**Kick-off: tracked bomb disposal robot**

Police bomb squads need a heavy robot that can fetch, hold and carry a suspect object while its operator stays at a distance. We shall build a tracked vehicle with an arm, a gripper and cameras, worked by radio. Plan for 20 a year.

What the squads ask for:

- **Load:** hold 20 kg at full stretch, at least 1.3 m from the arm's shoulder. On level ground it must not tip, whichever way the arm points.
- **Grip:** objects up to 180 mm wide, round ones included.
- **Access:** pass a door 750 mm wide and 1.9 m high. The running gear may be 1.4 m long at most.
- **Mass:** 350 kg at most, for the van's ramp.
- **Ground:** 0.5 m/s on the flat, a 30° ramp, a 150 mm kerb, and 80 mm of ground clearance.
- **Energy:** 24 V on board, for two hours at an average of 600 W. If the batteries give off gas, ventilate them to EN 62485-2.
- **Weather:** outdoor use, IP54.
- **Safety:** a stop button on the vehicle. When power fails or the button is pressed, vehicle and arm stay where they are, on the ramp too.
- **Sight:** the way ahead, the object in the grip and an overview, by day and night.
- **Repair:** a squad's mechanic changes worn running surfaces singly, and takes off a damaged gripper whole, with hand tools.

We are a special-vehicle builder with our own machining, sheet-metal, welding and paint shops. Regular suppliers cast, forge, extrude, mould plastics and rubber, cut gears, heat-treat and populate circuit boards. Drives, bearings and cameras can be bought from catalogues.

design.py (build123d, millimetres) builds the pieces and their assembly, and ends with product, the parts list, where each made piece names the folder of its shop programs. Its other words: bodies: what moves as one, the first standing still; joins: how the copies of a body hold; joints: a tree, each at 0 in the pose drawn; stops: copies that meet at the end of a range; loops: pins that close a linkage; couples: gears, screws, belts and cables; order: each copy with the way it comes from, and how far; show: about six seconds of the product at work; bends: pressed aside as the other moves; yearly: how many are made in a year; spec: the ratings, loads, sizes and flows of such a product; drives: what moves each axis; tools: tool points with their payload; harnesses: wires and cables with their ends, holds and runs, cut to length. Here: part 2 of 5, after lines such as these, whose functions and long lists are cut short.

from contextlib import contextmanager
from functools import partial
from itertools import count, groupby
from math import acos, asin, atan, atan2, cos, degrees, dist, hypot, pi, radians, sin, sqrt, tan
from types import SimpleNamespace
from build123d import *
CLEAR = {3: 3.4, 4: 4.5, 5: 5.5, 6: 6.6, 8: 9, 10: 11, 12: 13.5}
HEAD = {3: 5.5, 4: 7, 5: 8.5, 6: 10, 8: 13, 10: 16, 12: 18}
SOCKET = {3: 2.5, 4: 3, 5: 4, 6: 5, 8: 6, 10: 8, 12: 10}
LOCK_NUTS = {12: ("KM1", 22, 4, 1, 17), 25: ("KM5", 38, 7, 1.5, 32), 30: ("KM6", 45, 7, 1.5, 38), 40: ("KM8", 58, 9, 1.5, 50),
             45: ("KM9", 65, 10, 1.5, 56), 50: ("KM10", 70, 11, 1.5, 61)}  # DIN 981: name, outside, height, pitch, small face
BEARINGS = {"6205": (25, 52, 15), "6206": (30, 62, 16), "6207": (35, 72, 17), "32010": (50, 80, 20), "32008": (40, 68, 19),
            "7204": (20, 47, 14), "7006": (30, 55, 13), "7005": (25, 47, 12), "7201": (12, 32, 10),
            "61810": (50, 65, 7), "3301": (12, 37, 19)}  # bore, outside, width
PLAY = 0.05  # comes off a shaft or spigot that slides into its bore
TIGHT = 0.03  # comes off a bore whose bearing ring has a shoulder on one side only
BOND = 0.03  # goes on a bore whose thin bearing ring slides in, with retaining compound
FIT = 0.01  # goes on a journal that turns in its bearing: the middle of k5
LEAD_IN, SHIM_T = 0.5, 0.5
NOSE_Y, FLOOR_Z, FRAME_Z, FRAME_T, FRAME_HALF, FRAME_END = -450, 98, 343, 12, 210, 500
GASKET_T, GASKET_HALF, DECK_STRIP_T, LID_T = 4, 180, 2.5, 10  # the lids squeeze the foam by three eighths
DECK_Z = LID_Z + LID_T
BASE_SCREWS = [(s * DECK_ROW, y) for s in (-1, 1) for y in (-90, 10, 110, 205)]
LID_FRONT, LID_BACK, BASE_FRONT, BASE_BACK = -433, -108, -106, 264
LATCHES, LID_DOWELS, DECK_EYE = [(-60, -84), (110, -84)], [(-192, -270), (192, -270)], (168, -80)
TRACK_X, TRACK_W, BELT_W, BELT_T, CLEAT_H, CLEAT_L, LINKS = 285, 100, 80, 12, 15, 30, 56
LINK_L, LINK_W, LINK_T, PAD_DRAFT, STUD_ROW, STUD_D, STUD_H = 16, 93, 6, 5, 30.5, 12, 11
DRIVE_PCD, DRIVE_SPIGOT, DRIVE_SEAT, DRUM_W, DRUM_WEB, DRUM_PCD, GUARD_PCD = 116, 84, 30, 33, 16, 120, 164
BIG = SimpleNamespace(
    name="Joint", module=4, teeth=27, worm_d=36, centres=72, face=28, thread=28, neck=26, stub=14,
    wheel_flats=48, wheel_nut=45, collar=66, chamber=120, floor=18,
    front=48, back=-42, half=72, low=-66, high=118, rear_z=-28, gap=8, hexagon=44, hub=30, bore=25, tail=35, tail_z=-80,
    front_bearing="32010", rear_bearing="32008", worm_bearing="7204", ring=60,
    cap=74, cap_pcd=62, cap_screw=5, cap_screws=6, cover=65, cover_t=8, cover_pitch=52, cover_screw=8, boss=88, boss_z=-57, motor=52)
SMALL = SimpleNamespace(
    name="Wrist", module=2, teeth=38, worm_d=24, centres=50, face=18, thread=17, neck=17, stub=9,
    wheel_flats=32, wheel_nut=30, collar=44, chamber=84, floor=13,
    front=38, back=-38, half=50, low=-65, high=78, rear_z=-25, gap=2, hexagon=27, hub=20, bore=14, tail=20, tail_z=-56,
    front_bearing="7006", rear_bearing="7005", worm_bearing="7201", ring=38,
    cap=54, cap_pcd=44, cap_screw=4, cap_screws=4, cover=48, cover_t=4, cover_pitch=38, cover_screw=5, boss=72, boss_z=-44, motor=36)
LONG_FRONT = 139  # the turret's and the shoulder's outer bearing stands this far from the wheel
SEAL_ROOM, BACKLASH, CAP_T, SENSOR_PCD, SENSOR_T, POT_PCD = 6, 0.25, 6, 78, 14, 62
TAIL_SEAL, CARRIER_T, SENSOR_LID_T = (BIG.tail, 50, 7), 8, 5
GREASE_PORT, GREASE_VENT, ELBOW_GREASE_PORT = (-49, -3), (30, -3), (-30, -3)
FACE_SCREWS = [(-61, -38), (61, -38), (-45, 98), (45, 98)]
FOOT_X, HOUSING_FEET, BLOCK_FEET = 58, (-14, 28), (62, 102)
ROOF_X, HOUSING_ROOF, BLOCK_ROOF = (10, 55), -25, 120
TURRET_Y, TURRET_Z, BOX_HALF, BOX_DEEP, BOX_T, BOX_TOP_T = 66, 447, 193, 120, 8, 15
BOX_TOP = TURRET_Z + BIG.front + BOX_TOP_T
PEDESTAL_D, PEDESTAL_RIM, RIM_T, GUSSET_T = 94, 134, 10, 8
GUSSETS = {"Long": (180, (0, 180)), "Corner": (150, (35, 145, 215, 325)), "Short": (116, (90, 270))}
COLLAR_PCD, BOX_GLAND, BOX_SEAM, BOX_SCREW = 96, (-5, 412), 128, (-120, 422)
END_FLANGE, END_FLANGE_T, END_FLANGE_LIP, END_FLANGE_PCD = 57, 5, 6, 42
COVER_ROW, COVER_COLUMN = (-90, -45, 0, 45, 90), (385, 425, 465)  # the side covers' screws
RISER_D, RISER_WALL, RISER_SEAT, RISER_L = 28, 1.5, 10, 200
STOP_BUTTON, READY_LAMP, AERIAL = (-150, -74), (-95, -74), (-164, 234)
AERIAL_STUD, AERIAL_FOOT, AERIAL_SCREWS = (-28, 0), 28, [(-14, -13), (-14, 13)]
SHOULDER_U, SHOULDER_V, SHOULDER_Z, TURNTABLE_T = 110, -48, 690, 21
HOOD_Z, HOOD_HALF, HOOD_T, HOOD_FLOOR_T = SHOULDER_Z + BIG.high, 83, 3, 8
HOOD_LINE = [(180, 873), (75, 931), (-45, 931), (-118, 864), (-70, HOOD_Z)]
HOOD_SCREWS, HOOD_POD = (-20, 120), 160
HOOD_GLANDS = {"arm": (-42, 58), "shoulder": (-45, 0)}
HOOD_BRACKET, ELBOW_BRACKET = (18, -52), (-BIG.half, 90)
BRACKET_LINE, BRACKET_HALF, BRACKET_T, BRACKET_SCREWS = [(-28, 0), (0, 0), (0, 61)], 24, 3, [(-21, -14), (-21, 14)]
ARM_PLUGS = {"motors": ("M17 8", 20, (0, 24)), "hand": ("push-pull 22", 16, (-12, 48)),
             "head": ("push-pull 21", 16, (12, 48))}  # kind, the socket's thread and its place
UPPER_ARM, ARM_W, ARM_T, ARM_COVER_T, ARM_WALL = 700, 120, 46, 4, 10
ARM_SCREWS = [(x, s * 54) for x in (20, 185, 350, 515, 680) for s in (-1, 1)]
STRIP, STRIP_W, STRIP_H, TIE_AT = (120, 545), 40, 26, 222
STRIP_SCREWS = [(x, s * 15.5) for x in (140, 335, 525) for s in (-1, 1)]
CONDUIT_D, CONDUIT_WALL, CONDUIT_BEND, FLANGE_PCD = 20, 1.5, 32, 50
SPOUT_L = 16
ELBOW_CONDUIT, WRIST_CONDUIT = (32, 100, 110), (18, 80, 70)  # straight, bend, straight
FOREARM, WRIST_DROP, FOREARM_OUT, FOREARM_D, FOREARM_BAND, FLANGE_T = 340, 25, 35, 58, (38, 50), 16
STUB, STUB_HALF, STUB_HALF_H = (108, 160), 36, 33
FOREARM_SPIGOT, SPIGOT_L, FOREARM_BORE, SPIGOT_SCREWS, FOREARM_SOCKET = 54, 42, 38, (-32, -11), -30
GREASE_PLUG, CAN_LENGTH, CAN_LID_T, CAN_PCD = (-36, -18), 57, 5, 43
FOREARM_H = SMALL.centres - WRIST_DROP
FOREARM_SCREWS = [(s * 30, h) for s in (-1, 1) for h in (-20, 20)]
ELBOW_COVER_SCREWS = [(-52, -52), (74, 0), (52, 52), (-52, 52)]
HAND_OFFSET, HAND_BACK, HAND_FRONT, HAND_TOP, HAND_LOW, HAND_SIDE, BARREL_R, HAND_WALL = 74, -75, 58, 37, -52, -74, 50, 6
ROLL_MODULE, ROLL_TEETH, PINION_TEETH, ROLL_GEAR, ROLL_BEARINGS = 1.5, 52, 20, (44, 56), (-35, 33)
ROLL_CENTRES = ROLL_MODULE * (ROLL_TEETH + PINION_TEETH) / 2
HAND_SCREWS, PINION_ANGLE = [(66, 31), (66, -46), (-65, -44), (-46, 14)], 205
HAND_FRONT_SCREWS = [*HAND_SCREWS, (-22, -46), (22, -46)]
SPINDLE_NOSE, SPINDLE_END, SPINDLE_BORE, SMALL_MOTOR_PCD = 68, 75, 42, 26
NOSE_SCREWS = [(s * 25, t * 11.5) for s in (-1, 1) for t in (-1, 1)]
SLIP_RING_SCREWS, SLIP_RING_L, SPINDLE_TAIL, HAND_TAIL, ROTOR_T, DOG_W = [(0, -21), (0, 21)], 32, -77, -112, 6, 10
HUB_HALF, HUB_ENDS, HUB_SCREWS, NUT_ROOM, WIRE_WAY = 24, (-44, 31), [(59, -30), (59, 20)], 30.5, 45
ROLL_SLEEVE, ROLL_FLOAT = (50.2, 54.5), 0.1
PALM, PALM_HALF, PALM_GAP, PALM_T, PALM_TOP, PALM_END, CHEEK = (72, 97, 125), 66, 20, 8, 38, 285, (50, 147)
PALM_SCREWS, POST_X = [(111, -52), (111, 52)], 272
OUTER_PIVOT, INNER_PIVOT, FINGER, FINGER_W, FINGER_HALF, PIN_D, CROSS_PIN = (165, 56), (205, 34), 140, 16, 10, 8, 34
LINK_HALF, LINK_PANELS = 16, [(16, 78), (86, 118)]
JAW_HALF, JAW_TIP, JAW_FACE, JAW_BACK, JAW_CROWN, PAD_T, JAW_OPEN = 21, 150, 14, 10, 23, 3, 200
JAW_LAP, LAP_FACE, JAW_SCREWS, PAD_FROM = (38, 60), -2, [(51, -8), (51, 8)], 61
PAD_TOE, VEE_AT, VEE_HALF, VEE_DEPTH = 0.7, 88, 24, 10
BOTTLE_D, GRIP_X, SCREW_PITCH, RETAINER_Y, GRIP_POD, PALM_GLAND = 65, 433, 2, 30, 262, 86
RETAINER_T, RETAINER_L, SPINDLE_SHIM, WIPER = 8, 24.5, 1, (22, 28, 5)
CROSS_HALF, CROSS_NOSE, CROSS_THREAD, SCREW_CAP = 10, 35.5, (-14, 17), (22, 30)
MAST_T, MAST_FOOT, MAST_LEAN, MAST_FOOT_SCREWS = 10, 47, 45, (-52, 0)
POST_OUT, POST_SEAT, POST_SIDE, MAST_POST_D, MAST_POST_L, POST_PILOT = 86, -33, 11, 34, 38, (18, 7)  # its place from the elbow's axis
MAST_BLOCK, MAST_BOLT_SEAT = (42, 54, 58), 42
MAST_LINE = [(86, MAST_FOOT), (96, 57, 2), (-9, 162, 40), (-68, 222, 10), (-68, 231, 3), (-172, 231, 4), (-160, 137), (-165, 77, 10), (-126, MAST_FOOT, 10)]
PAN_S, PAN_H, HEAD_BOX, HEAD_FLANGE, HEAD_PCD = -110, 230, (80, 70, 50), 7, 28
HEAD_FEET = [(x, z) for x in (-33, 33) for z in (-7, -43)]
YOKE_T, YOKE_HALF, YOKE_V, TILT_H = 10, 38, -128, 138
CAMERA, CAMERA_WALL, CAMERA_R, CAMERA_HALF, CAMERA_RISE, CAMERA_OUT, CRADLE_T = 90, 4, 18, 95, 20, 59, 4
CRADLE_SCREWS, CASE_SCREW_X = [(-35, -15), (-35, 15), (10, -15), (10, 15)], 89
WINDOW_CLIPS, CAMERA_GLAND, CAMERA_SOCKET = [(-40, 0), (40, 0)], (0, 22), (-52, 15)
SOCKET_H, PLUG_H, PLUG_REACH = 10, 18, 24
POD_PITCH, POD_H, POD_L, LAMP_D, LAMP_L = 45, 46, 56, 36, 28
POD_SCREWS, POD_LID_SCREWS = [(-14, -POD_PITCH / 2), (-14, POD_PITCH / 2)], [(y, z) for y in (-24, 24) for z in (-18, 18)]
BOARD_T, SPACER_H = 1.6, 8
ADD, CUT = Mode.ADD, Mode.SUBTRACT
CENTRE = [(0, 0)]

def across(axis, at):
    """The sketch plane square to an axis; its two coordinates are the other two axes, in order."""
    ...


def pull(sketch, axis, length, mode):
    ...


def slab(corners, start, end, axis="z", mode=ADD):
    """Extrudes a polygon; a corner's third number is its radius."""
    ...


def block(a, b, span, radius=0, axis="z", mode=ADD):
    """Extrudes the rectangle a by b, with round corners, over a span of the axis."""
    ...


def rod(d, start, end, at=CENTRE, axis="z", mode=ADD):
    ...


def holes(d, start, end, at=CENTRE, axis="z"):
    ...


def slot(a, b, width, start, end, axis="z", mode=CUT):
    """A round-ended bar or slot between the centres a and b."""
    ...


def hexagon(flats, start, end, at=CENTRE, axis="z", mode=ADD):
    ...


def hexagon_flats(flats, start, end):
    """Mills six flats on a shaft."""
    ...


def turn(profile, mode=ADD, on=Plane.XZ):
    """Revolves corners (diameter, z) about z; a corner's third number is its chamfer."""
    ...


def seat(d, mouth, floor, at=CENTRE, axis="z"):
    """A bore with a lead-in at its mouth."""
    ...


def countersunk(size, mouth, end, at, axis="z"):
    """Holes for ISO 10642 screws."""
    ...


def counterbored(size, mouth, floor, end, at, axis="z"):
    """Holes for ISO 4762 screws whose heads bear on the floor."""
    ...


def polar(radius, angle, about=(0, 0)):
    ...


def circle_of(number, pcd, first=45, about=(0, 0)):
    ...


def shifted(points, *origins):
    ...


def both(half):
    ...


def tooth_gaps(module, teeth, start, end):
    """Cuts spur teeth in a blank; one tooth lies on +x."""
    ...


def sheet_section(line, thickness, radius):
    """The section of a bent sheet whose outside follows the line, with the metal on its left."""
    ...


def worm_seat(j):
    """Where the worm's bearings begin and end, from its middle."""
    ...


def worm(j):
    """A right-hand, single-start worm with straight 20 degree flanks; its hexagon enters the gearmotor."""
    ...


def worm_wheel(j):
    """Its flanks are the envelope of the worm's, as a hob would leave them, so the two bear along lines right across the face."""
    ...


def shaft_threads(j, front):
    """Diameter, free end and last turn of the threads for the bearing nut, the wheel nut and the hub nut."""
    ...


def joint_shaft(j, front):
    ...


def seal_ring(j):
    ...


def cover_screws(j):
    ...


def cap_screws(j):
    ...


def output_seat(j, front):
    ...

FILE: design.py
def gear_chamber(j, cover_holes=None):
    """Hollows a housing for wheel and worm, with the seats and screws of bearings, cover, cap and motor."""
    worm_axis, bearing = [(j.centres, 0)], BEARINGS[j.worm_bearing][1]
    seat(j.chamber, j.back, j.floor)
    holes(BEARINGS[j.front_bearing][1] - 7, j.floor, j.front)
    output_seat(j, j.front)
    holes(j.cover_screw, j.back, j.back + 2.1 * j.cover_screw + 1, cover_holes or cover_screws(j))
    holes(j.worm_d + 2 * j.module + 1, *both(j.half), worm_axis, "x")
    for s in (-1, 1):
        seat(bearing, s * j.half, s * (worm_seat(j)[0] - 0.5), worm_axis, "x")
        holes(j.cap_screw, s * j.half, s * (j.half - 13), shifted(cap_screws(j), *worm_axis), "x")


def grease_port(mouth, chamber, at, axis):
    """A hole for an M6 plug, and the way on from it to the gear chamber."""
    floor = mouth + (12 if chamber > mouth else -12)
    holes(6, mouth, floor, [at], axis)
    holes(4.5, floor, chamber, [at], axis)


def joint_cover(j, pcd, outline=None, screws_at=None):
    outside, face = BEARINGS[j.rear_bearing][1], j.back - j.cover_t
    with BuildPart() as cover:
        corners = outline or [(-j.cover, -j.cover), (j.cover, -j.cover), (j.cover, j.cover), (-j.cover, j.cover)]
        slab([(x, y, j.cover - j.cover_pitch) for x, y in corners], face, j.back)
        rod(j.chamber - 2 * PLAY, j.back, j.back + 5)
        rod(j.boss, j.boss_z, j.rear_z + 3)
        holes(outside - 6, j.rear_z, j.rear_z + 3)
        seat(outside - TIGHT, j.boss_z, j.rear_z)
        holes(CLEAR[j.cover_screw], face, j.back, screws_at or cover_screws(j))
        holes(4, j.boss_z, j.boss_z + 14, circle_of(3, pcd, 90))
    return cover.part


def worm_cap(j):
    """Its spigot bears through a shim on the outer ring of the worm's bearing."""
    bearing = BEARINGS[j.worm_bearing][1]
    with BuildPart() as cap:
        turn([(0, 0), (j.cap + 2, 0), (j.cap + 2, CAP_T), (0, CAP_T)])
        rod(bearing - PLAY, SHIM_T - 5, 0)
        holes(bearing - 8, -5, -2)
        countersunk(j.cap_screw, CAP_T, 0, cap_screws(j))
    return cap.part


def make_joint_worm():
    return worm(BIG)


def make_wrist_worm():
    return worm(SMALL)


def make_joint_worm_wheel():
    return worm_wheel(BIG)


def make_wrist_worm_wheel():
    return worm_wheel(SMALL)


LONG_END = shaft_threads(BIG, LONG_FRONT)[2][1]


def make_long_shaft():
    with BuildPart() as shaft:
        add(joint_shaft(BIG, LONG_FRONT))
        seat(RISER_D + 0.1, LONG_END, LONG_END - RISER_SEAT)
    return shaft.part


def make_elbow_shaft():
    return joint_shaft(BIG, BIG.front)


def make_wrist_shaft():
    return joint_shaft(SMALL, SMALL.front)


def make_joint_spacer():
    return seal_ring(BIG)


def make_wrist_spacer():
    return seal_ring(SMALL)


def make_joint_cover():
    return joint_cover(BIG, SENSOR_PCD)


def make_elbow_cover():
    half = BIG.cover
    outline = [(-half, -half), (25, -half), (92, 2), (half, 29), (half, half), (-half, half)]
    return joint_cover(BIG, SENSOR_PCD, outline, ELBOW_COVER_SCREWS)


def make_wrist_cover():
    return joint_cover(SMALL, POT_PCD)


def make_seal_carrier():
    """Closes the cover's bore behind the bearing's nut, and holds the lip seal that keeps the grease from the encoder."""
    spigot, (_, seal, width) = BEARINGS[BIG.rear_bearing][1] - TIGHT - PLAY, TAIL_SEAL
    with BuildPart() as carrier:
        turn([(seal - 6, 0), (spigot - 7, 0), (spigot - 7, -3), (spigot, -3, LEAD_IN), (spigot, 0), (BIG.boss, 0), (BIG.boss, CARRIER_T),
              (seal, CARRIER_T, LEAD_IN), (seal, CARRIER_T - width), (seal - 6, CARRIER_T - width)])
        holes(CLEAR[4], 0, CARRIER_T, circle_of(3, SENSOR_PCD, 90))
    return carrier.part


def make_joint_cap():
    return worm_cap(BIG)


def make_wrist_cap():
    return worm_cap(SMALL)


def make_worm_housing():
    """The turret and the shoulder have the same housing."""
    j = BIG
    with BuildPart() as housing:
        block(both(j.half), (j.low, j.high), (j.back, j.front), 2)
        gear_chamber(j)
        grease_port(-j.half, -30, GREASE_PORT, "x")
        grease_port(j.low, -48, GREASE_VENT, "y")  # the turret's is reached behind the box's side cover
        holes(10, j.front, j.front - 21, FACE_SCREWS)
        holes(10, j.low, j.low + 19, [(x, z) for x in both(FOOT_X) for z in HOUSING_FEET], "y")
        holes(6, j.high, j.high - 13, [(x, HOUSING_ROOF) for x in ROOF_X], "y")
    return housing.part


# ================================================================ Turret and shoulder
def make_turret_base():
    with BuildPart() as base:
        block(both(FRAME_HALF), (BASE_FRONT, BASE_BACK), (0, LID_T), 4)
        block(both(150), (TURRET_Y - 100, TURRET_Y + 100), (0, LID_T), 15, mode=CUT)
        holes(CLEAR[6], 0, LID_T, BASE_SCREWS)
        holes(8, 0, LID_T, LATCHES)
        holes(5, 0, LID_T, [DECK_EYE])
        holes(22.5, 0, LID_T, [STOP_BUTTON])  # 22 mm panel hole
        holes(12.5, 0, LID_T, [READY_LAMP, AERIAL])
        holes(4, 0, LID_T, shifted(AERIAL_SCREWS, AERIAL))
    return base.part


BOX_INNER = BOX_HALF - BOX_T
COVER_SCREWS = [(y, BOX_TOP - BOX_TOP_T / 2) for y in COVER_ROW] + [(y, z) for y in both(BOX_DEEP - BOX_T / 2) for z in COVER_COLUMN]
TURRET_MOTOR = (BIG.centres, TURRET_Z)


def make_box_front():
    with BuildPart() as wall:
        block(both(BOX_SEAM), (DECK_Z, BOX_TOP), (0, BOX_T))
        holes(BIG.cap + 4, 0, BOX_T, [TURRET_MOTOR])
        holes(4, 0, BOX_T, circle_of(4, COLLAR_PCD, about=TURRET_MOTOR))
        holes(12, 0, BOX_T, [BOX_GLAND])
        holes(4, 0, BOX_T, [BOX_SCREW])
    return wall.part


def make_box_cheek():
    with BuildPart() as wall:
        block((BOX_SEAM, BOX_INNER), (DECK_Z, BOX_TOP), (0, BOX_T))
        holes(4, BOX_INNER, BOX_INNER - 12, [(z, BOX_T / 2) for z in COVER_COLUMN], "x")
    return wall.part


def make_box_back():
    with BuildPart() as wall:
        block(both(BOX_INNER), (DECK_Z, BOX_TOP), (0, BOX_T))
        for s in (-1, 1):
            holes(4, s * BOX_INNER, s * (BOX_INNER - 12), [(z, BOX_T / 2) for z in COVER_COLUMN], "x")
    return wall.part


def make_box_side():
    with BuildPart() as cover:
        block(both(BOX_DEEP), (DECK_Z, BOX_TOP), (0, BOX_T))
        holes(CLEAR[4], 0, BOX_T, COVER_SCREWS)
    return cover.part


def make_box_top():
    with BuildPart() as top:
        block(both(BOX_DEEP - BOX_T), both(BOX_INNER), (0, BOX_TOP_T))
        for s in (-1, 1):
            holes(4, s * BOX_INNER, s * (BOX_INNER - 12), [(x, BOX_TOP_T / 2) for x in COVER_ROW], "y")
        holes(84.4, 0, BOX_TOP_T)
        holes(CLEAR[10], 0, BOX_TOP_T, FACE_SCREWS)
    return top.part


def make_pedestal():
    spigot, foot, rim = BEARINGS[BIG.front_bearing][1] - PLAY, BIG.front + BOX_TOP_T, LONG_FRONT - RIM_T
    with BuildPart() as pedestal:
        turn([(66, BIG.front - 5), (spigot, BIG.front - 5, LEAD_IN), (spigot, BIG.front + 1), (84, BIG.front + 1), (84, foot),
              (PEDESTAL_D, foot), (PEDESTAL_D, rim), (PEDESTAL_RIM, rim), (PEDESTAL_RIM, LONG_FRONT + 6, 1),
              (100, LONG_FRONT + 6), (100, LONG_FRONT), (66, LONG_FRONT)])
        output_seat(BIG, LONG_FRONT)
    return pedestal.part


def gusset(kind):
    reach, height = GUSSETS[kind][0], TURRET_Z + LONG_FRONT - RIM_T - BOX_TOP
    with BuildPart() as plate:
        slab([(PEDESTAL_D / 2, 0), (reach, 0), (reach, 3), (PEDESTAL_RIM / 2, height), (PEDESTAL_D / 2, height)], 0, GUSSET_T)
    return plate.part


def make_long_gusset():
    return gusset("Long")


def make_corner_gusset():
    return gusset("Corner")


def make_short_gusset():
    return gusset("Short")


def make_motor_collar():
    with BuildPart() as collar:
        turn([(53, 0), (110, 0), (110, 4), (72, 4), (72, 22, 2), (62, 22, LEAD_IN), (62, 15), (53, 15)])
        countersunk(4, 4, 0, circle_of(4, COLLAR_PCD))
    return collar.part


def make_motor_end_flange():
    """Covers the brake of the turret's motor. It is screwed to the motor's end shield once the collar is on."""
    with BuildPart() as flange:
        block(both(END_FLANGE / 2), both(END_FLANGE / 2), (-END_FLANGE_LIP, END_FLANGE_T - 2), 6)
        rod(BIG.motor, 0, END_FLANGE_T)
        rod(28, END_FLANGE_T, END_FLANGE_T + 3)
        holes(20, END_FLANGE_T + 2, END_FLANGE_T + 3)
        seat(BIG.motor + 0.2, -END_FLANGE_LIP, 0)
        holes(CLEAR[4], 0, END_FLANGE_T, circle_of(4, END_FLANGE_PCD))
    return flange.part


def make_aerial_base():
    with BuildPart() as base:
        block((-40, 14), both(18), (0, AERIAL_FOOT), 3)
        slot(AERIAL_STUD, (0, 0), 16, 0, 18)
        holes(10, 18, AERIAL_FOOT, [AERIAL_STUD])
        counterbored(4, AERIAL_FOOT, 21, 0, AERIAL_SCREWS)
    return base.part


SHOULDER_FEET = [(SHOULDER_U + x, SHOULDER_V + z) for x in both(FOOT_X) for z in HOUSING_FEET + BLOCK_FEET]
SHOULDER_ROOF = [(SHOULDER_U - x, SHOULDER_V + z) for x in ROOF_X for z in (HOUSING_ROOF, BLOCK_ROOF)]


def make_turntable():
    left, right, nose = SHOULDER_V + BIG.back, SHOULDER_V + LONG_FRONT, SHOULDER_U + BIG.half
    with BuildPart() as table:
        slab([(nose, left, 2), (nose, right, 2), (-72, right, 70), (-72, left, 70)], -TURNTABLE_T, 0)
        rod(PEDESTAL_RIM, -BIG.hub, -TURNTABLE_T)
        hexagon(BIG.hexagon, -BIG.hub, 0, mode=CUT)
        counterbored(10, -BIG.hub, -11, 0, SHOULDER_FEET)
    return table.part


def make_bearing_block():
    """Carries the shoulder's outer bearing, beside the worm housing."""
    j = BIG
    with BuildPart() as carrier:
        block(both(j.half), (j.low, j.high), (j.front, LONG_FRONT), 2)
        rod(BEARINGS[j.front_bearing][1] - PLAY, j.front - 5, j.front)
        holes(66, j.front - 5, LONG_FRONT)
        output_seat(j, LONG_FRONT)
        block(both(62), (48, 85), (j.front, j.front + 58), 12, mode=CUT)
        counterbored(10, LONG_FRONT, j.front + 65, j.front, FACE_SCREWS)
        holes(10, j.low, j.low + 19, [(x, z) for x in both(FOOT_X) for z in BLOCK_FEET], "y")
        holes(6, j.high, j.high - 13, [(x, BLOCK_ROOF) for x in ROOF_X], "y")
    return carrier.part


def make_hood_floor():
    with BuildPart() as floor:
        block((HOOD_LINE[-1][0] + 4, HOOD_POD + 4), both(HOOD_HALF), (0, HOOD_FLOOR_T), 2)
        holes(CLEAR[6], 0, HOOD_FLOOR_T, SHOULDER_ROOF)
        holes(4, 0, HOOD_FLOOR_T, shifted(POD_SCREWS, (HOOD_POD, 0)))
        holes(RISER_D + 0.4, 0, HOOD_FLOOR_T)
        holes(4, 0, HOOD_FLOOR_T, shifted([(-x, y) for x, y in BRACKET_SCREWS], HOOD_BRACKET))
        holes(25, 0, HOOD_FLOOR_T, [HOOD_GLANDS["arm"]])
        holes(12, 0, HOOD_FLOOR_T, [HOOD_GLANDS["shoulder"]])
        for s in (-1, 1):
            holes(4, s * HOOD_HALF, s * (HOOD_HALF - 11), [(u, HOOD_FLOOR_T / 2) for u in HOOD_SCREWS], "y")
    return floor.part


def make_riser_tube():
    """Leads the turret shaft's bore up under the hood, out of the rain."""
    return make_ring(RISER_D - 2 * RISER_WALL, RISER_D, RISER_L)


def make_plug_bracket():
    """Holds three sealed sockets; there is one at each end of the upper arm's harness."""
    with BuildPart() as bracket:
        slab(sheet_section(BRACKET_LINE, BRACKET_T, 4), *both(BRACKET_HALF), "y")
        holes(CLEAR[4], 0, BRACKET_T, BRACKET_SCREWS)
        for _, d, at in ARM_PLUGS.values():
            holes(d + 0.4, -BRACKET_T, 0, [at], "x")
    return bracket.part


def make_hood_roof():
    with BuildPart() as roof:
        slab(sheet_section(HOOD_LINE, HOOD_T, 4), *both(HOOD_HALF), "y")
    return roof.part


def make_hood_side():
    with BuildPart() as side:
        slab([HOOD_LINE[0], *[(*p, 4 + HOOD_T) for p in HOOD_LINE[1:-1]], HOOD_LINE[-1], (HOOD_POD - 8, HOOD_Z)], 0, HOOD_T)
        holes(CLEAR[4], 0, HOOD_T, [(u, HOOD_Z + HOOD_FLOOR_T / 2) for u in HOOD_SCREWS])
    return side.part


# ================================================================ Arm
ARM_HUBS = [(0, 0), (UPPER_ARM, 0)]


def make_upper_arm():
    bay = (UPPER_ARM - 100 + ARM_WALL) / 3
    with BuildPart() as arm:
        slot(*ARM_HUBS, ARM_W, 0, ARM_T, mode=ADD)
        for k in range(3):
            block((50 + k * bay, 50 + (k + 1) * bay - ARM_WALL), both(ARM_W / 2 - 12), (6, ARM_T), 12, mode=CUT)
        holes(76, BIG.hub, ARM_T, ARM_HUBS)
        hexagon(BIG.hexagon, 0, BIG.hub, ARM_HUBS, mode=CUT)
        holes(4, ARM_T, ARM_T - 12, ARM_SCREWS)
    return arm.part


def make_arm_cover():
    with BuildPart() as cover:
        slot(*ARM_HUBS, ARM_W, 0, ARM_COVER_T, mode=ADD)
        countersunk(4, ARM_COVER_T, 0, ARM_SCREWS)
        holes(CONDUIT_D + 6, 0, ARM_COVER_T, ARM_HUBS[1:])
        holes(4, 0, ARM_COVER_T, STRIP_SCREWS + circle_of(3, FLANGE_PCD, 0, ARM_HUBS[1]))
    return cover.part


def make_cable_strip():
    with BuildPart() as strip:
        block(STRIP, both(STRIP_W / 2), (0, STRIP_H), 3)
        block((STRIP[0] - 1, STRIP[1] + 1), both(10), (0, STRIP_H - 3), mode=CUT)
        holes(CLEAR[4], 0, STRIP_H, STRIP_SCREWS)
    return strip.part


def conduit(first, angle, last):
    """A tube that rises along z to the origin, and then bends toward +x."""
    with BuildPart() as tube:
        with BuildLine(Plane.XZ):
            Line((0, -first), (0, 0))
            bend = JernArc((0, 0), (0, 1), CONDUIT_BEND, -angle)
            PolarLine(bend @ 1, last, 90 - angle)
        with BuildSketch(Plane.XY.offset(-first)):
            Circle(CONDUIT_D / 2)
            Circle(CONDUIT_D / 2 - CONDUIT_WALL, mode=CUT)
        sweep()
    return tube.part


def make_elbow_conduit():
    return conduit(*ELBOW_CONDUIT)


def make_wrist_conduit():
    return conduit(*WRIST_CONDUIT)


def make_conduit_flange():
    with BuildPart() as flange:
        rod(64, 0, 4)
        holes(CONDUIT_D + 0.3, 0, 4)
        holes(CLEAR[4], 0, 4, circle_of(3, FLANGE_PCD, 0))
    return flange.part


def make_elbow_spout():
    """Turns with the forearm and grips the wires on the elbow's axis, so that they twist along the whole hollow shaft."""
    with BuildPart() as spout:
        turn([(BIG.bore, 2.5, 1), (BIG.tail + 15, 2.5), (BIG.tail + 15, 0), (BIG.boss, 0), (BIG.boss, SENSOR_LID_T, 1),
              (BIG.bore + 8, SENSOR_LID_T), (BIG.bore + 8, SPOUT_L, 1), (BIG.bore, SPOUT_L, LEAD_IN)])
        holes(CLEAR[4], 0, SENSOR_LID_T, circle_of(3, SENSOR_PCD, 90))
    return spout.part


def side_view(s, h, *radius):
    """A point of the forearm's side view in the elbow gear's frame, whose worm lies below the axis."""
    return s, -h, *radius


def leaned(out, up, *radius):
    """A point of the forearm's side view, so far out from the elbow's axis and so far up the leaning mast post."""
    return *polar(up, 90 + MAST_LEAN, polar(out, MAST_LEAN)), *radius


STUB_AXIS = (-FOREARM_H, FOREARM_OUT)
POST_FACE = Plane((*side_view(*leaned(POST_OUT, POST_SEAT)), POST_SIDE), x_dir=(0, 0, 1), z_dir=(*side_view(*leaned(0, 1)), 0))
MAST_BLOCK_SCREWS = (14, 44)
MAST_SCREWS = [side_view(s, MAST_FOOT + 9) for s in MAST_FOOT_SCREWS]
MAST_SCREWS += [side_view(*leaned(POST_OUT, POST_SEAT + MAST_POST_L + up)) for up in MAST_BLOCK_SCREWS]


def make_elbow_housing():
    """The gear case, with a seat for the mast's post on its brow, and a square socket for the forearm in front."""
    j, (root, mouth), top, brow = BIG, STUB, FOREARM_H + STUB_HALF_H, POST_OUT - MAST_BLOCK[0] / 2
    (right, left), belly, under = (FOREARM_OUT + v for v in both(STUB_HALF)), j.centres + 38, FOREARM_H - STUB_HALF_H
    a = radians(MAST_LEAN)
    outline = [(-j.half, -j.low, 11), ((brow + j.low * sin(a)) / cos(a), -j.low, 20), leaned(brow, -10, 11), leaned(brow - 8, POST_SEAT, 11),
               ((top * cos(a) - POST_SEAT) / sin(a), top, 3), (mouth, top), (mouth, under), (root, under, 11), (j.half, -26, 11),
               (j.half, -belly), (-j.half, -belly)]
    with BuildPart() as housing:
        slab([side_view(*corner) for corner in outline], j.back, left)
        block((-j.half, root), (j.low, belly), (j.front, left), mode=CUT)
        block((root, mouth), (j.low, belly), (j.back, right), mode=CUT)
        block(both(j.half), (j.low, -MAST_FOOT), (j.front - MAST_T, j.front), mode=CUT)
        slab([(j.centres + 6, j.front), (belly, j.front), (belly, j.front - 32)], *both(j.half), "x", CUT)
        gear_chamber(j, ELBOW_COVER_SCREWS)
        holes(6, j.front - MAST_T, j.front - MAST_T - 14, MAST_SCREWS[:2])
        grease_port(-j.half, -48, ELBOW_GREASE_PORT, "x")
        holes(4, j.back, j.back + 12, shifted([(-x, y) for x, y in BRACKET_SCREWS], ELBOW_BRACKET))
        seat(FOREARM_SPIGOT, mouth, mouth - SPIGOT_L - 1, [STUB_AXIS], "x")
        countersunk(6, left, FOREARM_OUT, [(mouth + s, -FOREARM_H) for s in SPIGOT_SCREWS])
        countersunk(6, -under, -FOREARM_H, [(mouth + s, FOREARM_OUT) for s in SPIGOT_SCREWS], "y")
        holes(12, right, FOREARM_OUT, [(mouth + FOREARM_SOCKET, -FOREARM_H)])
        with Locations(POST_FACE):
            Cylinder(5, 25, align=(Align.CENTER, Align.CENTER, Align.MAX), mode=CUT)
    return housing.part


FOREARM_LENGTH = FOREARM - SMALL.half - STUB[1]


def make_forearm():
    """A tube round the wrist's motor. Its spigot plugs into the elbow's socket, and its end is flush with the wrist's housing."""
    spigot, (first, last) = FOREARM_SPIGOT - PLAY, FOREARM_BAND
    with BuildPart() as forearm:
        turn([(0, -SPIGOT_L), (spigot, -SPIGOT_L, 1), (spigot, 0), (FOREARM_D, 0), (FOREARM_D, first), (FOREARM_D + 3, first),
              (FOREARM_D + 3, last), (FOREARM_D, last), (FOREARM_D, FOREARM_LENGTH), (0, FOREARM_LENGTH)])
        block(both(SMALL.front), both(FOREARM_D / 2 + 0.5), (FOREARM_LENGTH - FLANGE_T, FOREARM_LENGTH), 8)
        holes(CLEAR[6], FOREARM_LENGTH - FLANGE_T, FOREARM_LENGTH, FOREARM_SCREWS)
        holes(FOREARM_BORE, -SPIGOT_L, FOREARM_LENGTH)
        holes(SMALL.cap + 0.2, FOREARM_LENGTH - 11, FOREARM_LENGTH)  # the motor's flange is its pilot
        holes(6, 0, FOREARM_D / 2, [(0, z) for z in SPIGOT_SCREWS], "x")
        holes(6, 0, -FOREARM_D / 2, [(0, z) for z in SPIGOT_SCREWS], "y")
        holes(13, 0, -FOREARM_D / 2, [(0, FOREARM_SOCKET)], "x")  # the motor's leads
    return forearm.part


def make_wrist_housing():
    j = SMALL
    with BuildPart() as housing:
        slab([(j.low, j.back, 2), (j.high, j.back, 8), (j.high, j.front, 8), (j.low, j.front, 2)], *both(j.half), "x")
        gear_chamber(j)
        holes(6, -j.half, 13 - j.half, [(j.centres + h, v) for v, h in FOREARM_SCREWS], "x")
        grease_port(j.half, 14, GREASE_PLUG, "x")
    return housing.part


def make_sensor_can():
    """Covers the wrist's sensor, and leads the hand's wires from the bent tube into the hollow shaft."""
    with BuildPart() as can:
        turn([(44, 0, LEAD_IN), (SMALL.boss, 0), (SMALL.boss, 4), (52, 4), (52, CAN_LENGTH), (34, CAN_LENGTH),
              (34, 21), (40, 18), (40, 11), (44, 11)])
        holes(CLEAR[4], 0, 4, circle_of(3, POT_PCD, 90))
        holes(4, CAN_LENGTH, CAN_LENGTH - 12, circle_of(3, CAN_PCD, 90))
    return can.part


def make_can_lid():
    """The wrist's bent tube is welded into it."""
    with BuildPart() as lid:
        rod(56, 0, CAN_LID_T)
        holes(CONDUIT_D + 0.3, 0, CAN_LID_T)
        countersunk(4, CAN_LID_T, 0, circle_of(3, CAN_PCD, 90))
    return lid.part

# ================================================================ Hand: x runs along the roll axis
HAND_HUB = HAND_OFFSET - SMALL.gap
PINION_AT = [polar(ROLL_CENTRES, PINION_ANGLE)]
HUB_FACE = HAND_HUB - SMALL.hub


def hand_outline(start, end):
    """A barrel round the spindle, with a low shoulder toward the wrist and a flank that slopes down over the motor."""
    slope = 140
    flank = polar(BARREL_R, slope)
    knee = (HAND_SIDE, flank[1] + (HAND_SIDE - flank[0]) * tan(radians(slope - 90)))
    corners = [(*knee, 25), (HAND_SIDE, HAND_LOW, 12), (HAND_HUB, HAND_LOW, 5), (HAND_HUB, HAND_TOP, 5)]
    with BuildSketch(across("x", start)) as section:
        Circle(BARREL_R)
        Polygon(flank, *[c[:2] for c in corners], (0, HAND_TOP), align=None)
        for y, z, radius in [*corners, (sqrt(BARREL_R**2 - HAND_TOP**2), HAND_TOP, 11)]:
            fillet(section.vertices().sort_by_distance((y, z, 0))[0], radius)
    pull(section.sketch, "x", end - start, ADD)


def hand_room(start, end):
    side, low, hub, top = HAND_SIDE + HAND_WALL, HAND_LOW + HAND_WALL, HAND_HUB - HAND_WALL, HAND_TOP - HAND_WALL
    slab([(side, low, 19), (hub, low, 13), (hub, top, 13), (0, top), (-30, 6), (-52, 6, 11), (side, -13, 15)], start, end, "x", CUT)
    holes(2 * (BARREL_R - HAND_WALL - 1), start, end, axis="x")


def make_roll_housing():
    _, bearing, width = BEARINGS["61810"]
    rear, wall = ROLL_BEARINGS[0], ROLL_BEARINGS[1] + width
    with BuildPart() as housing:
        hand_outline(HAND_BACK, HAND_FRONT)
        holes(86, wall, HAND_FRONT, axis="x")
        holes(38, wall, HAND_FRONT, PINION_AT, "x")
        hand_room(HAND_BACK, rear)
        holes(bearing - 8, rear, wall, axis="x")
        seat(bearing + BOND, rear, rear + width + ROLL_FLOAT, axis="x")
        seat(bearing + BOND, wall, wall - width, axis="x")
        holes(34, rear, wall - 5, PINION_AT, "x")
        holes(18, wall - 5, wall, PINION_AT, "x")
        holes(CLEAR[3], wall - 5, wall, circle_of(4, SMALL_MOTOR_PCD, about=PINION_AT[0]), "x")
        block((-HUB_HALF, HUB_HALF + 2 * PLAY), (HUB_ENDS[0] - PLAY, HUB_ENDS[1] + PLAY), (HUB_FACE, HAND_HUB), 7, "y", CUT)
        holes(42, NUT_ROOM, HUB_FACE, axis="y")  # room for the hub's nut and the wires
        slot((WIRE_WAY, -11), (WIRE_WAY, 11), 16, rear, -8, "x")  # passes the wires' plug
        holes(CLEAR[8], rear, -HUB_HALF, HUB_SCREWS, "x")
        holes(4, HAND_FRONT, HAND_FRONT - 13, HAND_FRONT_SCREWS, "x")
        holes(4, HAND_BACK, HAND_BACK + 13, HAND_SCREWS, "x")
    return housing.part


def make_hand_hub():
    """Stays on the wrist's shaft, where its nut is tightened in the open. The finished hand slips over it, and two screws draw it
    against the pocket's wall: the wrist's peak of 200 N m asks 3 kN of the 15 with which each is tightened."""
    with BuildPart() as hub:
        block(both(HUB_HALF), HUB_ENDS, (HUB_FACE, HAND_HUB), 7.5, "y")
        hexagon(SMALL.hexagon, HUB_FACE, HAND_HUB, axis="y", mode=CUT)
        holes(8, -HUB_HALF, 20 - HUB_HALF, HUB_SCREWS, "x")
    return hub.part


def make_roll_front_cover():
    with BuildPart() as cover:
        hand_outline(HAND_FRONT, HAND_FRONT + 11)
        holes(SPINDLE_NOSE + 2, HAND_FRONT, HAND_FRONT + 11, axis="x")
        seat(80, HAND_FRONT + 11, HAND_FRONT + 4, axis="x")
        counterbored(4, HAND_FRONT + 11, HAND_FRONT + 6, HAND_FRONT, HAND_FRONT_SCREWS, "x")
    return cover.part


def make_roll_rear_cover():
    """A cup over the slip ring and the tail of the roll motor."""
    with BuildPart() as cover:
        hand_outline(HAND_TAIL - 4, HAND_BACK)
        hand_room(HAND_TAIL, HAND_BACK)
        holes(CLEAR[4], HAND_TAIL - 4, HAND_BACK, HAND_SCREWS, "x")
        holes(CLEAR[3], HAND_TAIL - 4, HAND_TAIL, SLIP_RING_SCREWS, "x")
    return cover.part


SPINDLE_THREAD = (ROLL_BEARINGS[0] - 12, ROLL_BEARINGS[0] - 2)


def spindle_blank():
    tip, (end, last), shoulder = ROLL_MODULE * (ROLL_TEETH + 2), SPINDLE_THREAD, ROLL_BEARINGS[1] + BEARINGS["61810"][2]
    bore, land = BEARINGS["61810"][0], ROLL_BEARINGS[1] - 1
    d, slip = bore + FIT, bore - 2 * FIT  # only the front ring is pressed on, and only over its own width
    with BuildPart() as blank:
        turn([(SPINDLE_BORE, SPINDLE_TAIL, LEAD_IN), (47.5, SPINDLE_TAIL, LEAD_IN), (47.5, end), (bore, end, 1), (bore, last), (47.8, last),
              (47.8, last + 3), (slip, last + 3), (slip, land - 1), (d, land),
              (d, shoulder), (54, shoulder), (54, ROLL_GEAR[0]), (tip, ROLL_GEAR[0]), (tip, ROLL_GEAR[1]),
              (SPINDLE_NOSE - PLAY, ROLL_GEAR[1]), (SPINDLE_NOSE - PLAY, SPINDLE_END, 1), (SPINDLE_BORE, SPINDLE_END, LEAD_IN)])
        holes(6, SPINDLE_END, SPINDLE_END - 15, NOSE_SCREWS)
        block((0, d), both(DOG_W / 2), (SPINDLE_TAIL, SPINDLE_TAIL + ROTOR_T + 1), mode=CUT)  # drives the slip ring's dog
    return blank.part


def make_roll_spindle():
    with BuildPart() as spindle:
        add(spindle_blank())
        tooth_gaps(ROLL_MODULE, ROLL_TEETH, *ROLL_GEAR)
    return spindle.part


def make_spindle_shim():
    """Keeps the lock nut's face off the thin bearing's outer ring."""
    return make_ring(*ROLL_SLEEVE, SPINDLE_SHIM)


def make_spindle_sleeve():
    """Takes the lock nut's force from one inner ring to the other, past the balls."""
    return make_ring(*ROLL_SLEEVE, ROLL_BEARINGS[1] - ROLL_BEARINGS[0] - BEARINGS["61810"][2])


def pinion_blank():
    with BuildPart() as blank:
        rod(ROLL_MODULE * (PINION_TEETH + 2), *ROLL_GEAR)
        seat(10, *ROLL_GEAR)
        block((0, 6.4), both(1.5), ROLL_GEAR, mode=CUT)  # DIN 6885 keyway, 3 x 3
    return blank.part


def make_roll_pinion():
    with BuildPart() as pinion:
        add(pinion_blank())
        tooth_gaps(ROLL_MODULE, PINION_TEETH, *ROLL_GEAR)
    return pinion.part


def make_gripper_block():
    (back, step, front), (_, bearing, width) = PALM, BEARINGS["3301"]
    with BuildPart() as palm:
        half = PALM_HALF - 4
        slab([(-half, -PALM_TOP, 16), (half, -PALM_TOP, 16), (half, PALM_TOP, 3), (-half, PALM_TOP, 3)], back, step, "x")
        block(both(half), both(PALM_GAP), (step, CHEEK[1]), 0, "x")
        block(both(CHEEK[0]), both(PALM_GAP), (front, CHEEK[1]), 0, "x", CUT)
        seat(SPINDLE_NOSE, back, SPINDLE_END, axis="x")
        holes(18, SPINDLE_END, front, axis="x")
        holes(bearing - 4, SPINDLE_END + 5, front, axis="x")
        seat(bearing, front, front - width, axis="x")
        holes(CLEAR[3], SPINDLE_END, SPINDLE_END + 5, circle_of(4, SMALL_MOTOR_PCD), "x")
        counterbored(6, front, SPINDLE_END + 20, SPINDLE_END, NOSE_SCREWS, "x")
        holes(6, front, front - 15, [(y, 0) for y in both(RETAINER_Y)], "x")
        for s in (-1, 1):
            holes(6, s * PALM_GAP, s * (PALM_GAP - 16), PALM_SCREWS)
        holes(7, SPINDLE_END, PALM_GLAND, [(0, 21.5)], "x")  # the way of the pod's wires
        holes(12, PALM_TOP, 19, [(PALM_GLAND, 0)])
        holes(3, 19, 15, [(PALM_GLAND + 3, 0)])  # lets the screw's room breathe into the hand
    return palm.part


PIVOTS = [(x, s * y) for x, y in (OUTER_PIVOT, INNER_PIVOT) for s in (-1, 1)]


def palm_plate(thickness):
    half = [(PALM[1], PALM_HALF - 4, 0), (OUTER_PIVOT[0] + 10, PALM_HALF + 2, 20), (PALM_END, PALM_HALF - 18, 6)]
    slab([(x, -y, r) for x, y, r in half] + half[::-1], 0, thickness)
    holes(PIN_D, 0, thickness, PIVOTS)


def make_gripper_plate():
    with BuildPart() as plate:
        palm_plate(PALM_T)
        countersunk(6, PALM_T, 0, PALM_SCREWS + [(POST_X, 0)])
    return plate.part


def make_gripper_top():
    """The upper half of the gripper's body, flush with the block; the pins' and screws' heads are sunk in it."""
    height = PALM_TOP - PALM_GAP
    with BuildPart() as top:
        palm_plate(height)
        block((PALM[2] + 3, 232), both(22), (0, height - 4), 9, mode=CUT)
        holes(14, PALM_T, height, PIVOTS)
        counterbored(6, height, PALM_T, 0, PALM_SCREWS + [(POST_X, 0)])
        holes(4, height, height - 13, shifted(POD_SCREWS, (GRIP_POD, 0)))
    return top.part


def make_gripper_post():
    with BuildPart() as post:
        turn([(0, -PALM_GAP), (18, -PALM_GAP, LEAD_IN), (18, PALM_GAP, LEAD_IN), (0, PALM_GAP)])
        for s in (-1, 1):
            holes(6, s * PALM_GAP, s * (PALM_GAP - 16))
    return post.part


SCREW_THREAD, SCREW_BEARING = (PALM[2] + 14, 197), PALM[2] - BEARINGS["3301"][2]


def make_gripper_screw():
    (start, end), z, tail, d = SCREW_THREAD, SCREW_BEARING, SPINDLE_END - 8, BEARINGS["3301"][0] + FIT
    with BuildPart() as screw:
        turn([(0, tail), (10, tail, LEAD_IN), (10, z - 8), (d, z - 8, 0.7), (d, z - 1), (10.4, z - 1), (10.4, z + 1.5),
              (d, z + 1.5), (d, PALM[2]), (16, PALM[2]), (16, start - 8), (11, start - 8), (11, start), (16, start),
              (16, end, 2.5), (0, end)])
        hexagon_flats(8 - PLAY, tail, tail + 14)
    return screw.part


def make_crosshead():
    """Its nose slides in the retainer's wiper and a cap closes its front, so the screw runs in grease and is never bare."""
    tip, top, fork = CROSS_PIN + 8, PALM_GAP - 0.1, FINGER_HALF + 0.3
    half = [(tip, -top), (tip, -fork), (12.5, -fork, 4.5), (12.5, fork, 4.5), (tip, fork), (tip, top)]
    with BuildPart() as crosshead:
        slab(half + [(-y, -z, *radius) for y, z, *radius in half], *both(CROSS_HALF), "x")
        rod(WIPER[0], -CROSS_NOSE, CROSS_THREAD[1], axis="x")
        holes(PIN_D, *both(PALM_GAP), [(0, y) for y in both(CROSS_PIN)])
        holes(16, *CROSS_THREAD, axis="x")
        holes(17, -CROSS_NOSE, CROSS_THREAD[0], axis="x")
    return crosshead.part


def make_bearing_retainer():
    with BuildPart() as retainer:
        block(both(RETAINER_Y + 18), both(PALM_GAP - 1), (0, RETAINER_T), 6)
        rod(WIPER[1] + 6, RETAINER_T, RETAINER_L)
        holes(26, 0, RETAINER_L)
        seat(WIPER[1], RETAINER_L, RETAINER_L - WIPER[2])
        holes(CLEAR[6], 0, RETAINER_T, [(y, 0) for y in both(RETAINER_Y)])
    return retainer.part


def finger_angle(opening):
    return degrees(asin((opening / 2 + PAD_T + JAW_FACE - INNER_PIVOT[1]) / FINGER))


def pad_face(x):
    """The pad thickens toward its tip by as much as the pins' play lets the jaw splay."""
    return -JAW_FACE - PAD_T - PAD_TOE * (x - PAD_FROM) / (JAW_TIP - 2 - PAD_FROM)


VEE_FLOOR = BOTTLE_D / 2 * hypot(VEE_HALF, VEE_DEPTH) / VEE_HALF  # from the axis of the bottle, which lies in both grooves
FINGER_ANGLE = finger_angle(2 * (VEE_FLOOR - VEE_DEPTH - pad_face(VEE_AT) - JAW_FACE - PAD_T))
LEVER = OUTER_PIVOT[1] - CROSS_PIN


def finger_bar():
    slot((0, 0), (FINGER, 0), FINGER_W, *both(FINGER_HALF), mode=ADD)
    rod(FINGER_W, *both(PALM_GAP - 0.2))
    holes(PIN_D, *both(PALM_GAP), [(0, 0), (FINGER, 0)])


def make_inner_finger_link():
    with BuildPart() as link:
        finger_bar()
    return link.part


def make_outer_finger_link():
    """A bell crank: its short arm is forked round the crosshead's pin."""
    lean = -90 - FINGER_ANGLE
    tip = polar(LEVER + 8, lean)
    with BuildPart() as link:
        slab([(-14, FINGER_W / 2, 6), (*polar(11, lean - 90, tip), 3), (*polar(11, lean + 90, tip), 3),
              (12, -FINGER_W / 2, 7), (30, -FINGER_W / 2), (30, FINGER_W / 2)], *both(FINGER_HALF))
        finger_bar()
        block((0, FINGER - 14), both(FINGER_W / 2), both(LINK_HALF))
        holes(PIN_D, *both(PALM_GAP))
        slot(polar(LEVER - 1, lean), polar(LEVER + 12, lean), PIN_D + 0.1, *both(FINGER_HALF))
        for panel in LINK_PANELS:
            block(panel, both(LINK_HALF - 5), (FINGER_W / 2 - 3, FINGER_W / 2), 4, "y", CUT)
    return link.part


JAW_PINS = [(0, 0), (OUTER_PIVOT[0] - INNER_PIVOT[0], OUTER_PIVOT[1] - INNER_PIVOT[1])]
JAW_VEE = [(VEE_AT - VEE_HALF, -JAW_FACE), (VEE_AT, VEE_DEPTH - JAW_FACE, 10), (VEE_AT + VEE_HALF, -JAW_FACE)]


def make_finger():
    """The coupler of the parallelogram: it is forked round both links, and the jaw is screwed to its end."""
    (x, y), inside = JAW_PINS[1], 1 - JAW_FACE
    with BuildPart() as finger:
        slab([(-6, inside, 8), (JAW_LAP[1], inside, 1), (JAW_LAP[1], LAP_FACE, 1), (JAW_LAP[0] - 5, LAP_FACE, 10), (12, 11, 20), (x + 4, y + 9, 8),
              (x - 10, y + 9, 8), (x - 10, y - 6, 8)], *both(LINK_HALF))
        block((x - 11, 12), (inside - 1, y + 10), both(FINGER_HALF + 0.2), mode=CUT)
        holes(PIN_D, *both(LINK_HALF), JAW_PINS)
        holes(6, inside, LAP_FACE, JAW_SCREWS, "y")
    return finger.part


def make_jaw():
    """An exchangeable claw, humped over its V-groove; the finger's end lies in its rebate."""
    tail, shoulder = JAW_LAP
    with BuildPart() as jaw:
        slab([(tail, -JAW_FACE), *JAW_VEE, (JAW_TIP, -JAW_FACE, 1), (JAW_TIP, JAW_CROWN - 6, 4), (VEE_AT + 20, JAW_CROWN, 60),
              (shoulder + 14, JAW_BACK, 20), (tail, JAW_BACK, 4)], *both(JAW_HALF))
        block((tail, shoulder), (-JAW_FACE, LAP_FACE), both(JAW_HALF), mode=CUT)
        counterbored(6, JAW_BACK, LAP_FACE + 6, LAP_FACE, JAW_SCREWS, "y")
    return jaw.part


def make_jaw_pad():
    """Its V-groove keeps round work from twisting."""
    back = [(PAD_FROM, -JAW_FACE), *JAW_VEE, (JAW_TIP - 2, -JAW_FACE)]
    with BuildPart() as pad:
        slab([(x, y + JAW_FACE + pad_face(x), *radius) for x, y, *radius in back] + back[::-1], *both(JAW_HALF - 1))
    return pad.part


def headed_pin(grip):
    """A pin through that length, with a groove for a DIN 6799 clip of size 6."""
    d, groove = PIN_D - 0.04, -grip - 0.2
    with BuildPart() as pin:
        turn([(0, 2.5), (13, 2.5, LEAD_IN), (13, 0), (d, 0), (d, groove), (6, groove), (6, groove - 0.75), (d, groove - 0.75),
              (d, groove - 3, LEAD_IN), (0, groove - 3)])
    return pin.part


def make_pivot_pin():
    return headed_pin(2 * (PALM_GAP + PALM_T))


def make_knuckle_pin():
    return headed_pin(2 * LINK_HALF)


# ================================================================ Mast and cameras
PAN_FEET = [(PAN_S + x, PAN_H + z) for x, z in HEAD_FEET]


def make_mast():
    with BuildPart() as mast:
        slab([side_view(*corner) for corner in MAST_LINE], 0, MAST_T)
        countersunk(6, MAST_T, 0, MAST_SCREWS)
        holes(CLEAR[5], 0, MAST_T, [side_view(*p) for p in PAN_FEET])
    return mast.part


def make_mast_post():
    """The round neck under the mast's block; the block's bolt runs through it."""
    pilot, end = POST_PILOT[0] - 2 * PLAY, MAST_POST_L + POST_PILOT[1]
    with BuildPart() as post:
        turn([(CLEAR[10], 0), (26, 0), (26, 1), (MAST_POST_D, 1), (MAST_POST_D, MAST_POST_L), (pilot, MAST_POST_L), (pilot, end, LEAD_IN),
              (CLEAR[10], end)])
    return post.part


def make_mast_block():
    """Carries the mast's front edge, and keeps the plate from bending sideways."""
    thick, wide, high = MAST_BLOCK
    with BuildPart() as foot:
        block(both(wide / 2), both(thick / 2), (0, high), 2)
        counterbored(10, high, MAST_BOLT_SEAT, 0, CENTRE)
        holes(POST_PILOT[0], 0, POST_PILOT[1] + 1)
        holes(6, wide / 2, wide / 2 - 14, [(0, z) for z in MAST_BLOCK_SCREWS], "x")
    return foot.part


YOKE_TOP = TILT_H - HEAD_BOX[1] / 2
TILT_FEET = [(x, z + HEAD_BOX[2] / 2) for x, z in HEAD_FEET]


def make_yoke_base():
    with BuildPart() as base:
        block(both(YOKE_HALF), (YOKE_V - YOKE_T / 2, 44), (0, YOKE_T), 2)
        holes(CLEAR[5], 0, YOKE_T, circle_of(4, HEAD_PCD))
        for x, v in shifted(TILT_FEET[::2], (0, YOKE_V)):  # the driver's way to the tilt motor's screws
            slot((x, v), (2 * x, v), 11, 0, YOKE_T)
    return base.part


def make_yoke_upright():
    with BuildPart() as upright:
        block(both(YOKE_HALF - 12), (YOKE_T, YOKE_TOP - YOKE_T), both(YOKE_T / 2), axis="y")
    return upright.part


def make_yoke_top():
    with BuildPart() as top:
        block(both(HEAD_BOX[0] / 2), both(HEAD_BOX[2] / 2), (0, YOKE_T), 3)
        holes(CLEAR[5], 0, YOKE_T, TILT_FEET)
    return top.part


# In the camera's frame: x along the lens axis, the tilt flange at y = -CAMERA_OUT.
CRADLE_LINE = [(-CAMERA_OUT, 4), (-CAMERA_OUT, -CAMERA / 2 - CRADLE_T), (36, -CAMERA / 2 - CRADLE_T)]
TRIPOD_X = 45


def make_camera_cradle():
    with BuildPart() as cradle:
        slab(sheet_section(CRADLE_LINE, CRADLE_T, 5), -50, 70, "x")
        holes(CLEAR[5], -CAMERA_OUT, CRADLE_T - CAMERA_OUT, circle_of(4, HEAD_PCD, about=(0, -CAMERA_RISE)), "y")
        holes(CLEAR[4], -CAMERA / 2 - CRADLE_T, -CAMERA / 2, CRADLE_SCREWS)
        holes(7, -CAMERA / 2 - CRADLE_T, -CAMERA / 2, [(TRIPOD_X, 0)])  # 1/4-20 camera screw
    return cradle.part


def camera_section(inset, start, end, mode=ADD):
    block(both(CAMERA / 2 - inset), both(CAMERA / 2 - inset), (start, end), CAMERA_R - inset, "x", mode)


def make_camera_case():
    with BuildPart() as case:
        camera_section(0, *both(CAMERA_HALF))
        camera_section(CAMERA_WALL, *both(CAMERA_HALF), CUT)
        holes(4, -CAMERA / 2, 0, CRADLE_SCREWS)
        holes(7, -CAMERA / 2, 0, [(TRIPOD_X, 0)])
        holes(4, 0, CAMERA / 2, shifted(POD_SCREWS, (CAMERA_HALF, 0)))
        holes(12, 0, CAMERA / 2, [CAMERA_SOCKET])
        holes(CLEAR[3], *both(CAMERA / 2), [(x, 0) for x in both(CASE_SCREW_X)], "y")
    return case.part


CAP_FACE = CAMERA_HALF + 2.5


def camera_cap():
    """An end cap whose spigot is screwed into the case."""
    inner = CAMERA / 2 - CAMERA_WALL - 0.2
    camera_section(0, CAP_FACE, CAP_FACE + 10)
    camera_section(CAMERA_WALL + 0.2, CASE_SCREW_X - 5, CAP_FACE)
    for s in (-1, 1):
        holes(3, s * inner, s * (inner - 8), [(CASE_SCREW_X, 0)], "y")


def make_camera_bezel():
    with BuildPart() as bezel:
        camera_cap()
        block(both(30), both(31), (CASE_SCREW_X - 5, CAP_FACE + 10), 7, "x", CUT)
        block(both(35), both(36), (CAP_FACE + 4, CAP_FACE + 10), 9, "x", CUT)
        holes(3, CAP_FACE + 10, CAP_FACE + 2, WINDOW_CLIPS, "x")
    return bezel.part


def make_camera_back():
    with BuildPart() as back:
        camera_cap()
        block(both(30), both(33), (CASE_SCREW_X - 5, CAP_FACE + 2), 9, "x", CUT)
        holes(12, CAP_FACE + 2, CAP_FACE + 10, [CAMERA_GLAND], "x")
    return back.part


def make_camera_gasket():
    with BuildPart() as gasket:
        camera_section(-2, CAMERA_HALF - 0.25, CAP_FACE + 0.25)
        camera_section(CAMERA_WALL, CAMERA_HALF - 1, CAP_FACE + 1, CUT)
    return gasket.part


def make_window_clip():
    with BuildPart() as clip:
        block((-8, 4.5), both(10), (0, 2), 2)
        holes(CLEAR[3], 0, 2)
    return clip.part


def pod_outline(start, end):
    slot((-POD_PITCH, 0), (POD_PITCH, 0), POD_H, start, end, "x", ADD)
    slab([(-39, POD_H / 2 - 1), (39, POD_H / 2 - 1), (26, POD_H / 2 + 3), (-26, POD_H / 2 + 3)], start, end, "x")


def make_pod():
    """Holds three round units side by side, with a wiring room behind them."""
    bores = [(k * POD_PITCH, 0) for k in (-1, 0, 1)]
    with BuildPart() as pod:
        pod_outline(-POD_L, 0)
        seat(LAMP_D + 0.1, 0, -LAMP_L - 1, bores, "x")
        holes(26, -LAMP_L - 1, -LAMP_L - 4, bores, "x")
        slot(bores[0], bores[2], 28, -POD_L, -LAMP_L - 4, "x")
        counterbored(4, POD_H / 2 + 3, POD_H / 2 - 1, -POD_H / 2, POD_SCREWS)
        holes(3, -POD_L, 10 - POD_L, POD_LID_SCREWS, "x")
    return pod.part


def make_pod_lid():
    with BuildPart() as lid:
        pod_outline(-POD_L - 4, -POD_L)
        holes(CLEAR[3], -POD_L - 4, -POD_L, POD_LID_SCREWS, "x")
        holes(12, -POD_L - 4, -POD_L, axis="x")
    return lid.part


# ================================================================ Bought parts
def make_ring(bore, outside, height):
    with BuildPart() as ring:
        rod(outside, 0, height)
        holes(bore, 0, height)
    return ring.part


def make_screw(standard, d, length):
    with BuildPart() as screw:
        shank = [(0, -length), (d, -length)]
        if standard == "ISO4017":
            turn(shank + [(d, 0), (0, 0)])
            hexagon(HEAD[d], 0, 0.625 * d)
        elif standard == "ISO7380":
            turn(shank + [(d, 0), (1.9 * d, 0), (1.9 * d, 0.1 * d), (1.45 * d, 0.38 * d), (0.9 * d, 0.55 * d), (0, 0.55 * d)])
            hexagon(0.62 * d, 0.2 * d, d, mode=CUT)
        elif standard == "ISO4026":
            turn(shank + [(d, 0), (0, 0)])
            hexagon(d / 2, -d / 2, 0, mode=CUT)
        elif standard == "ISO10642":
            turn(shank + [(d, -0.62 * d), (2.24 * d, 0), (0, 0)])
            hexagon(0.62 * d, -0.4 * d, 0, mode=CUT)
        else:
            head = HEAD[round(d)]
            turn(shank + [(d, 0), (head, 0), (head, d, 0.09 * d), (0, d)])
            hexagon(SOCKET[round(d)], 0.45 * d, d, mode=CUT)
    return screw.part


def make_nut(d, flats, height):
    with BuildPart() as nut:
        hexagon(flats, 0, height)
        holes(d, 0, height)
    return nut.part


def make_standoff():
    with BuildPart() as standoff:
        hexagon(5, 0, SPACER_H)
        rod(3, -6, 0)
        holes(3, SPACER_H, SPACER_H - 6)
    return standoff.part


def make_track_stud():
    with BuildPart() as stud:
        rod(6, -BELT_T - LINK_T, 0)
        rod(STUD_D, 0, 2)
        hexagon(10, 2, STUD_H / 2)
        rod(8, STUD_H / 2, STUD_H)
    return stud.part


def make_lock_nut(d):
    _, outside, height, _, face = LOCK_NUTS[d]
    with BuildPart() as nut:
        turn([(d, 0), (face, 0), (outside, (outside - face) / 4), (outside, height), (d, height)])
        with PolarLocations(outside / 2, 4):
            Box(4, 5, 3 * height, mode=CUT)
    return nut.part


def make_clip(groove, outside, thickness, mouth):
    with BuildPart() as clip:
        add(make_ring(groove, outside, thickness))
        block((0, outside), both(mouth / 2), (0, thickness), mode=CUT)
    return clip.part


def make_dowel(d, length):
    with BuildPart() as dowel:
        turn([(0, 0), (d, 0, 0.8), (d, length, 0.8), (0, length)])
    return dowel.part


def make_key():
    with BuildPart() as key:
        slot((0, -16), (0, 16), 8, DRIVE_SEAT / 2 - 4, DRIVE_SEAT / 2 + 3, "x", ADD)
    return key.part


def make_eye_bolt(d, length):
    with BuildPart() as eye:
        turn([(0, -length), (d, -length), (d, 0), (2.5 * d, 0), (2.3 * d, 0.75 * d), (0, 0.75 * d)])
        with Locations(Pos(Z=2.3 * d) * Rot(X=90)):
            Torus(1.75 * d, 0.5 * d)
    return eye.part


def make_gland(thread, bore):
    nut = max(thread + 4.5, bore + 7)
    with BuildPart() as gland:
        turn([(0, -8), (thread, -8), (thread, 3.5), (nut, 5.5), (nut, thread + 10, 2.2), (0, thread + 10)])
        hexagon(thread + 3, 0, 3.5)
        holes(min(bore, thread - 5), -8, 6.5)
        holes(bore, 6.5, thread + 10)
    return gland.part


def make_flange_socket(thread):
    with BuildPart() as socket:
        rod(thread, -8, SOCKET_H)
        hexagon(thread + 3, 0, 3)
    return socket.part
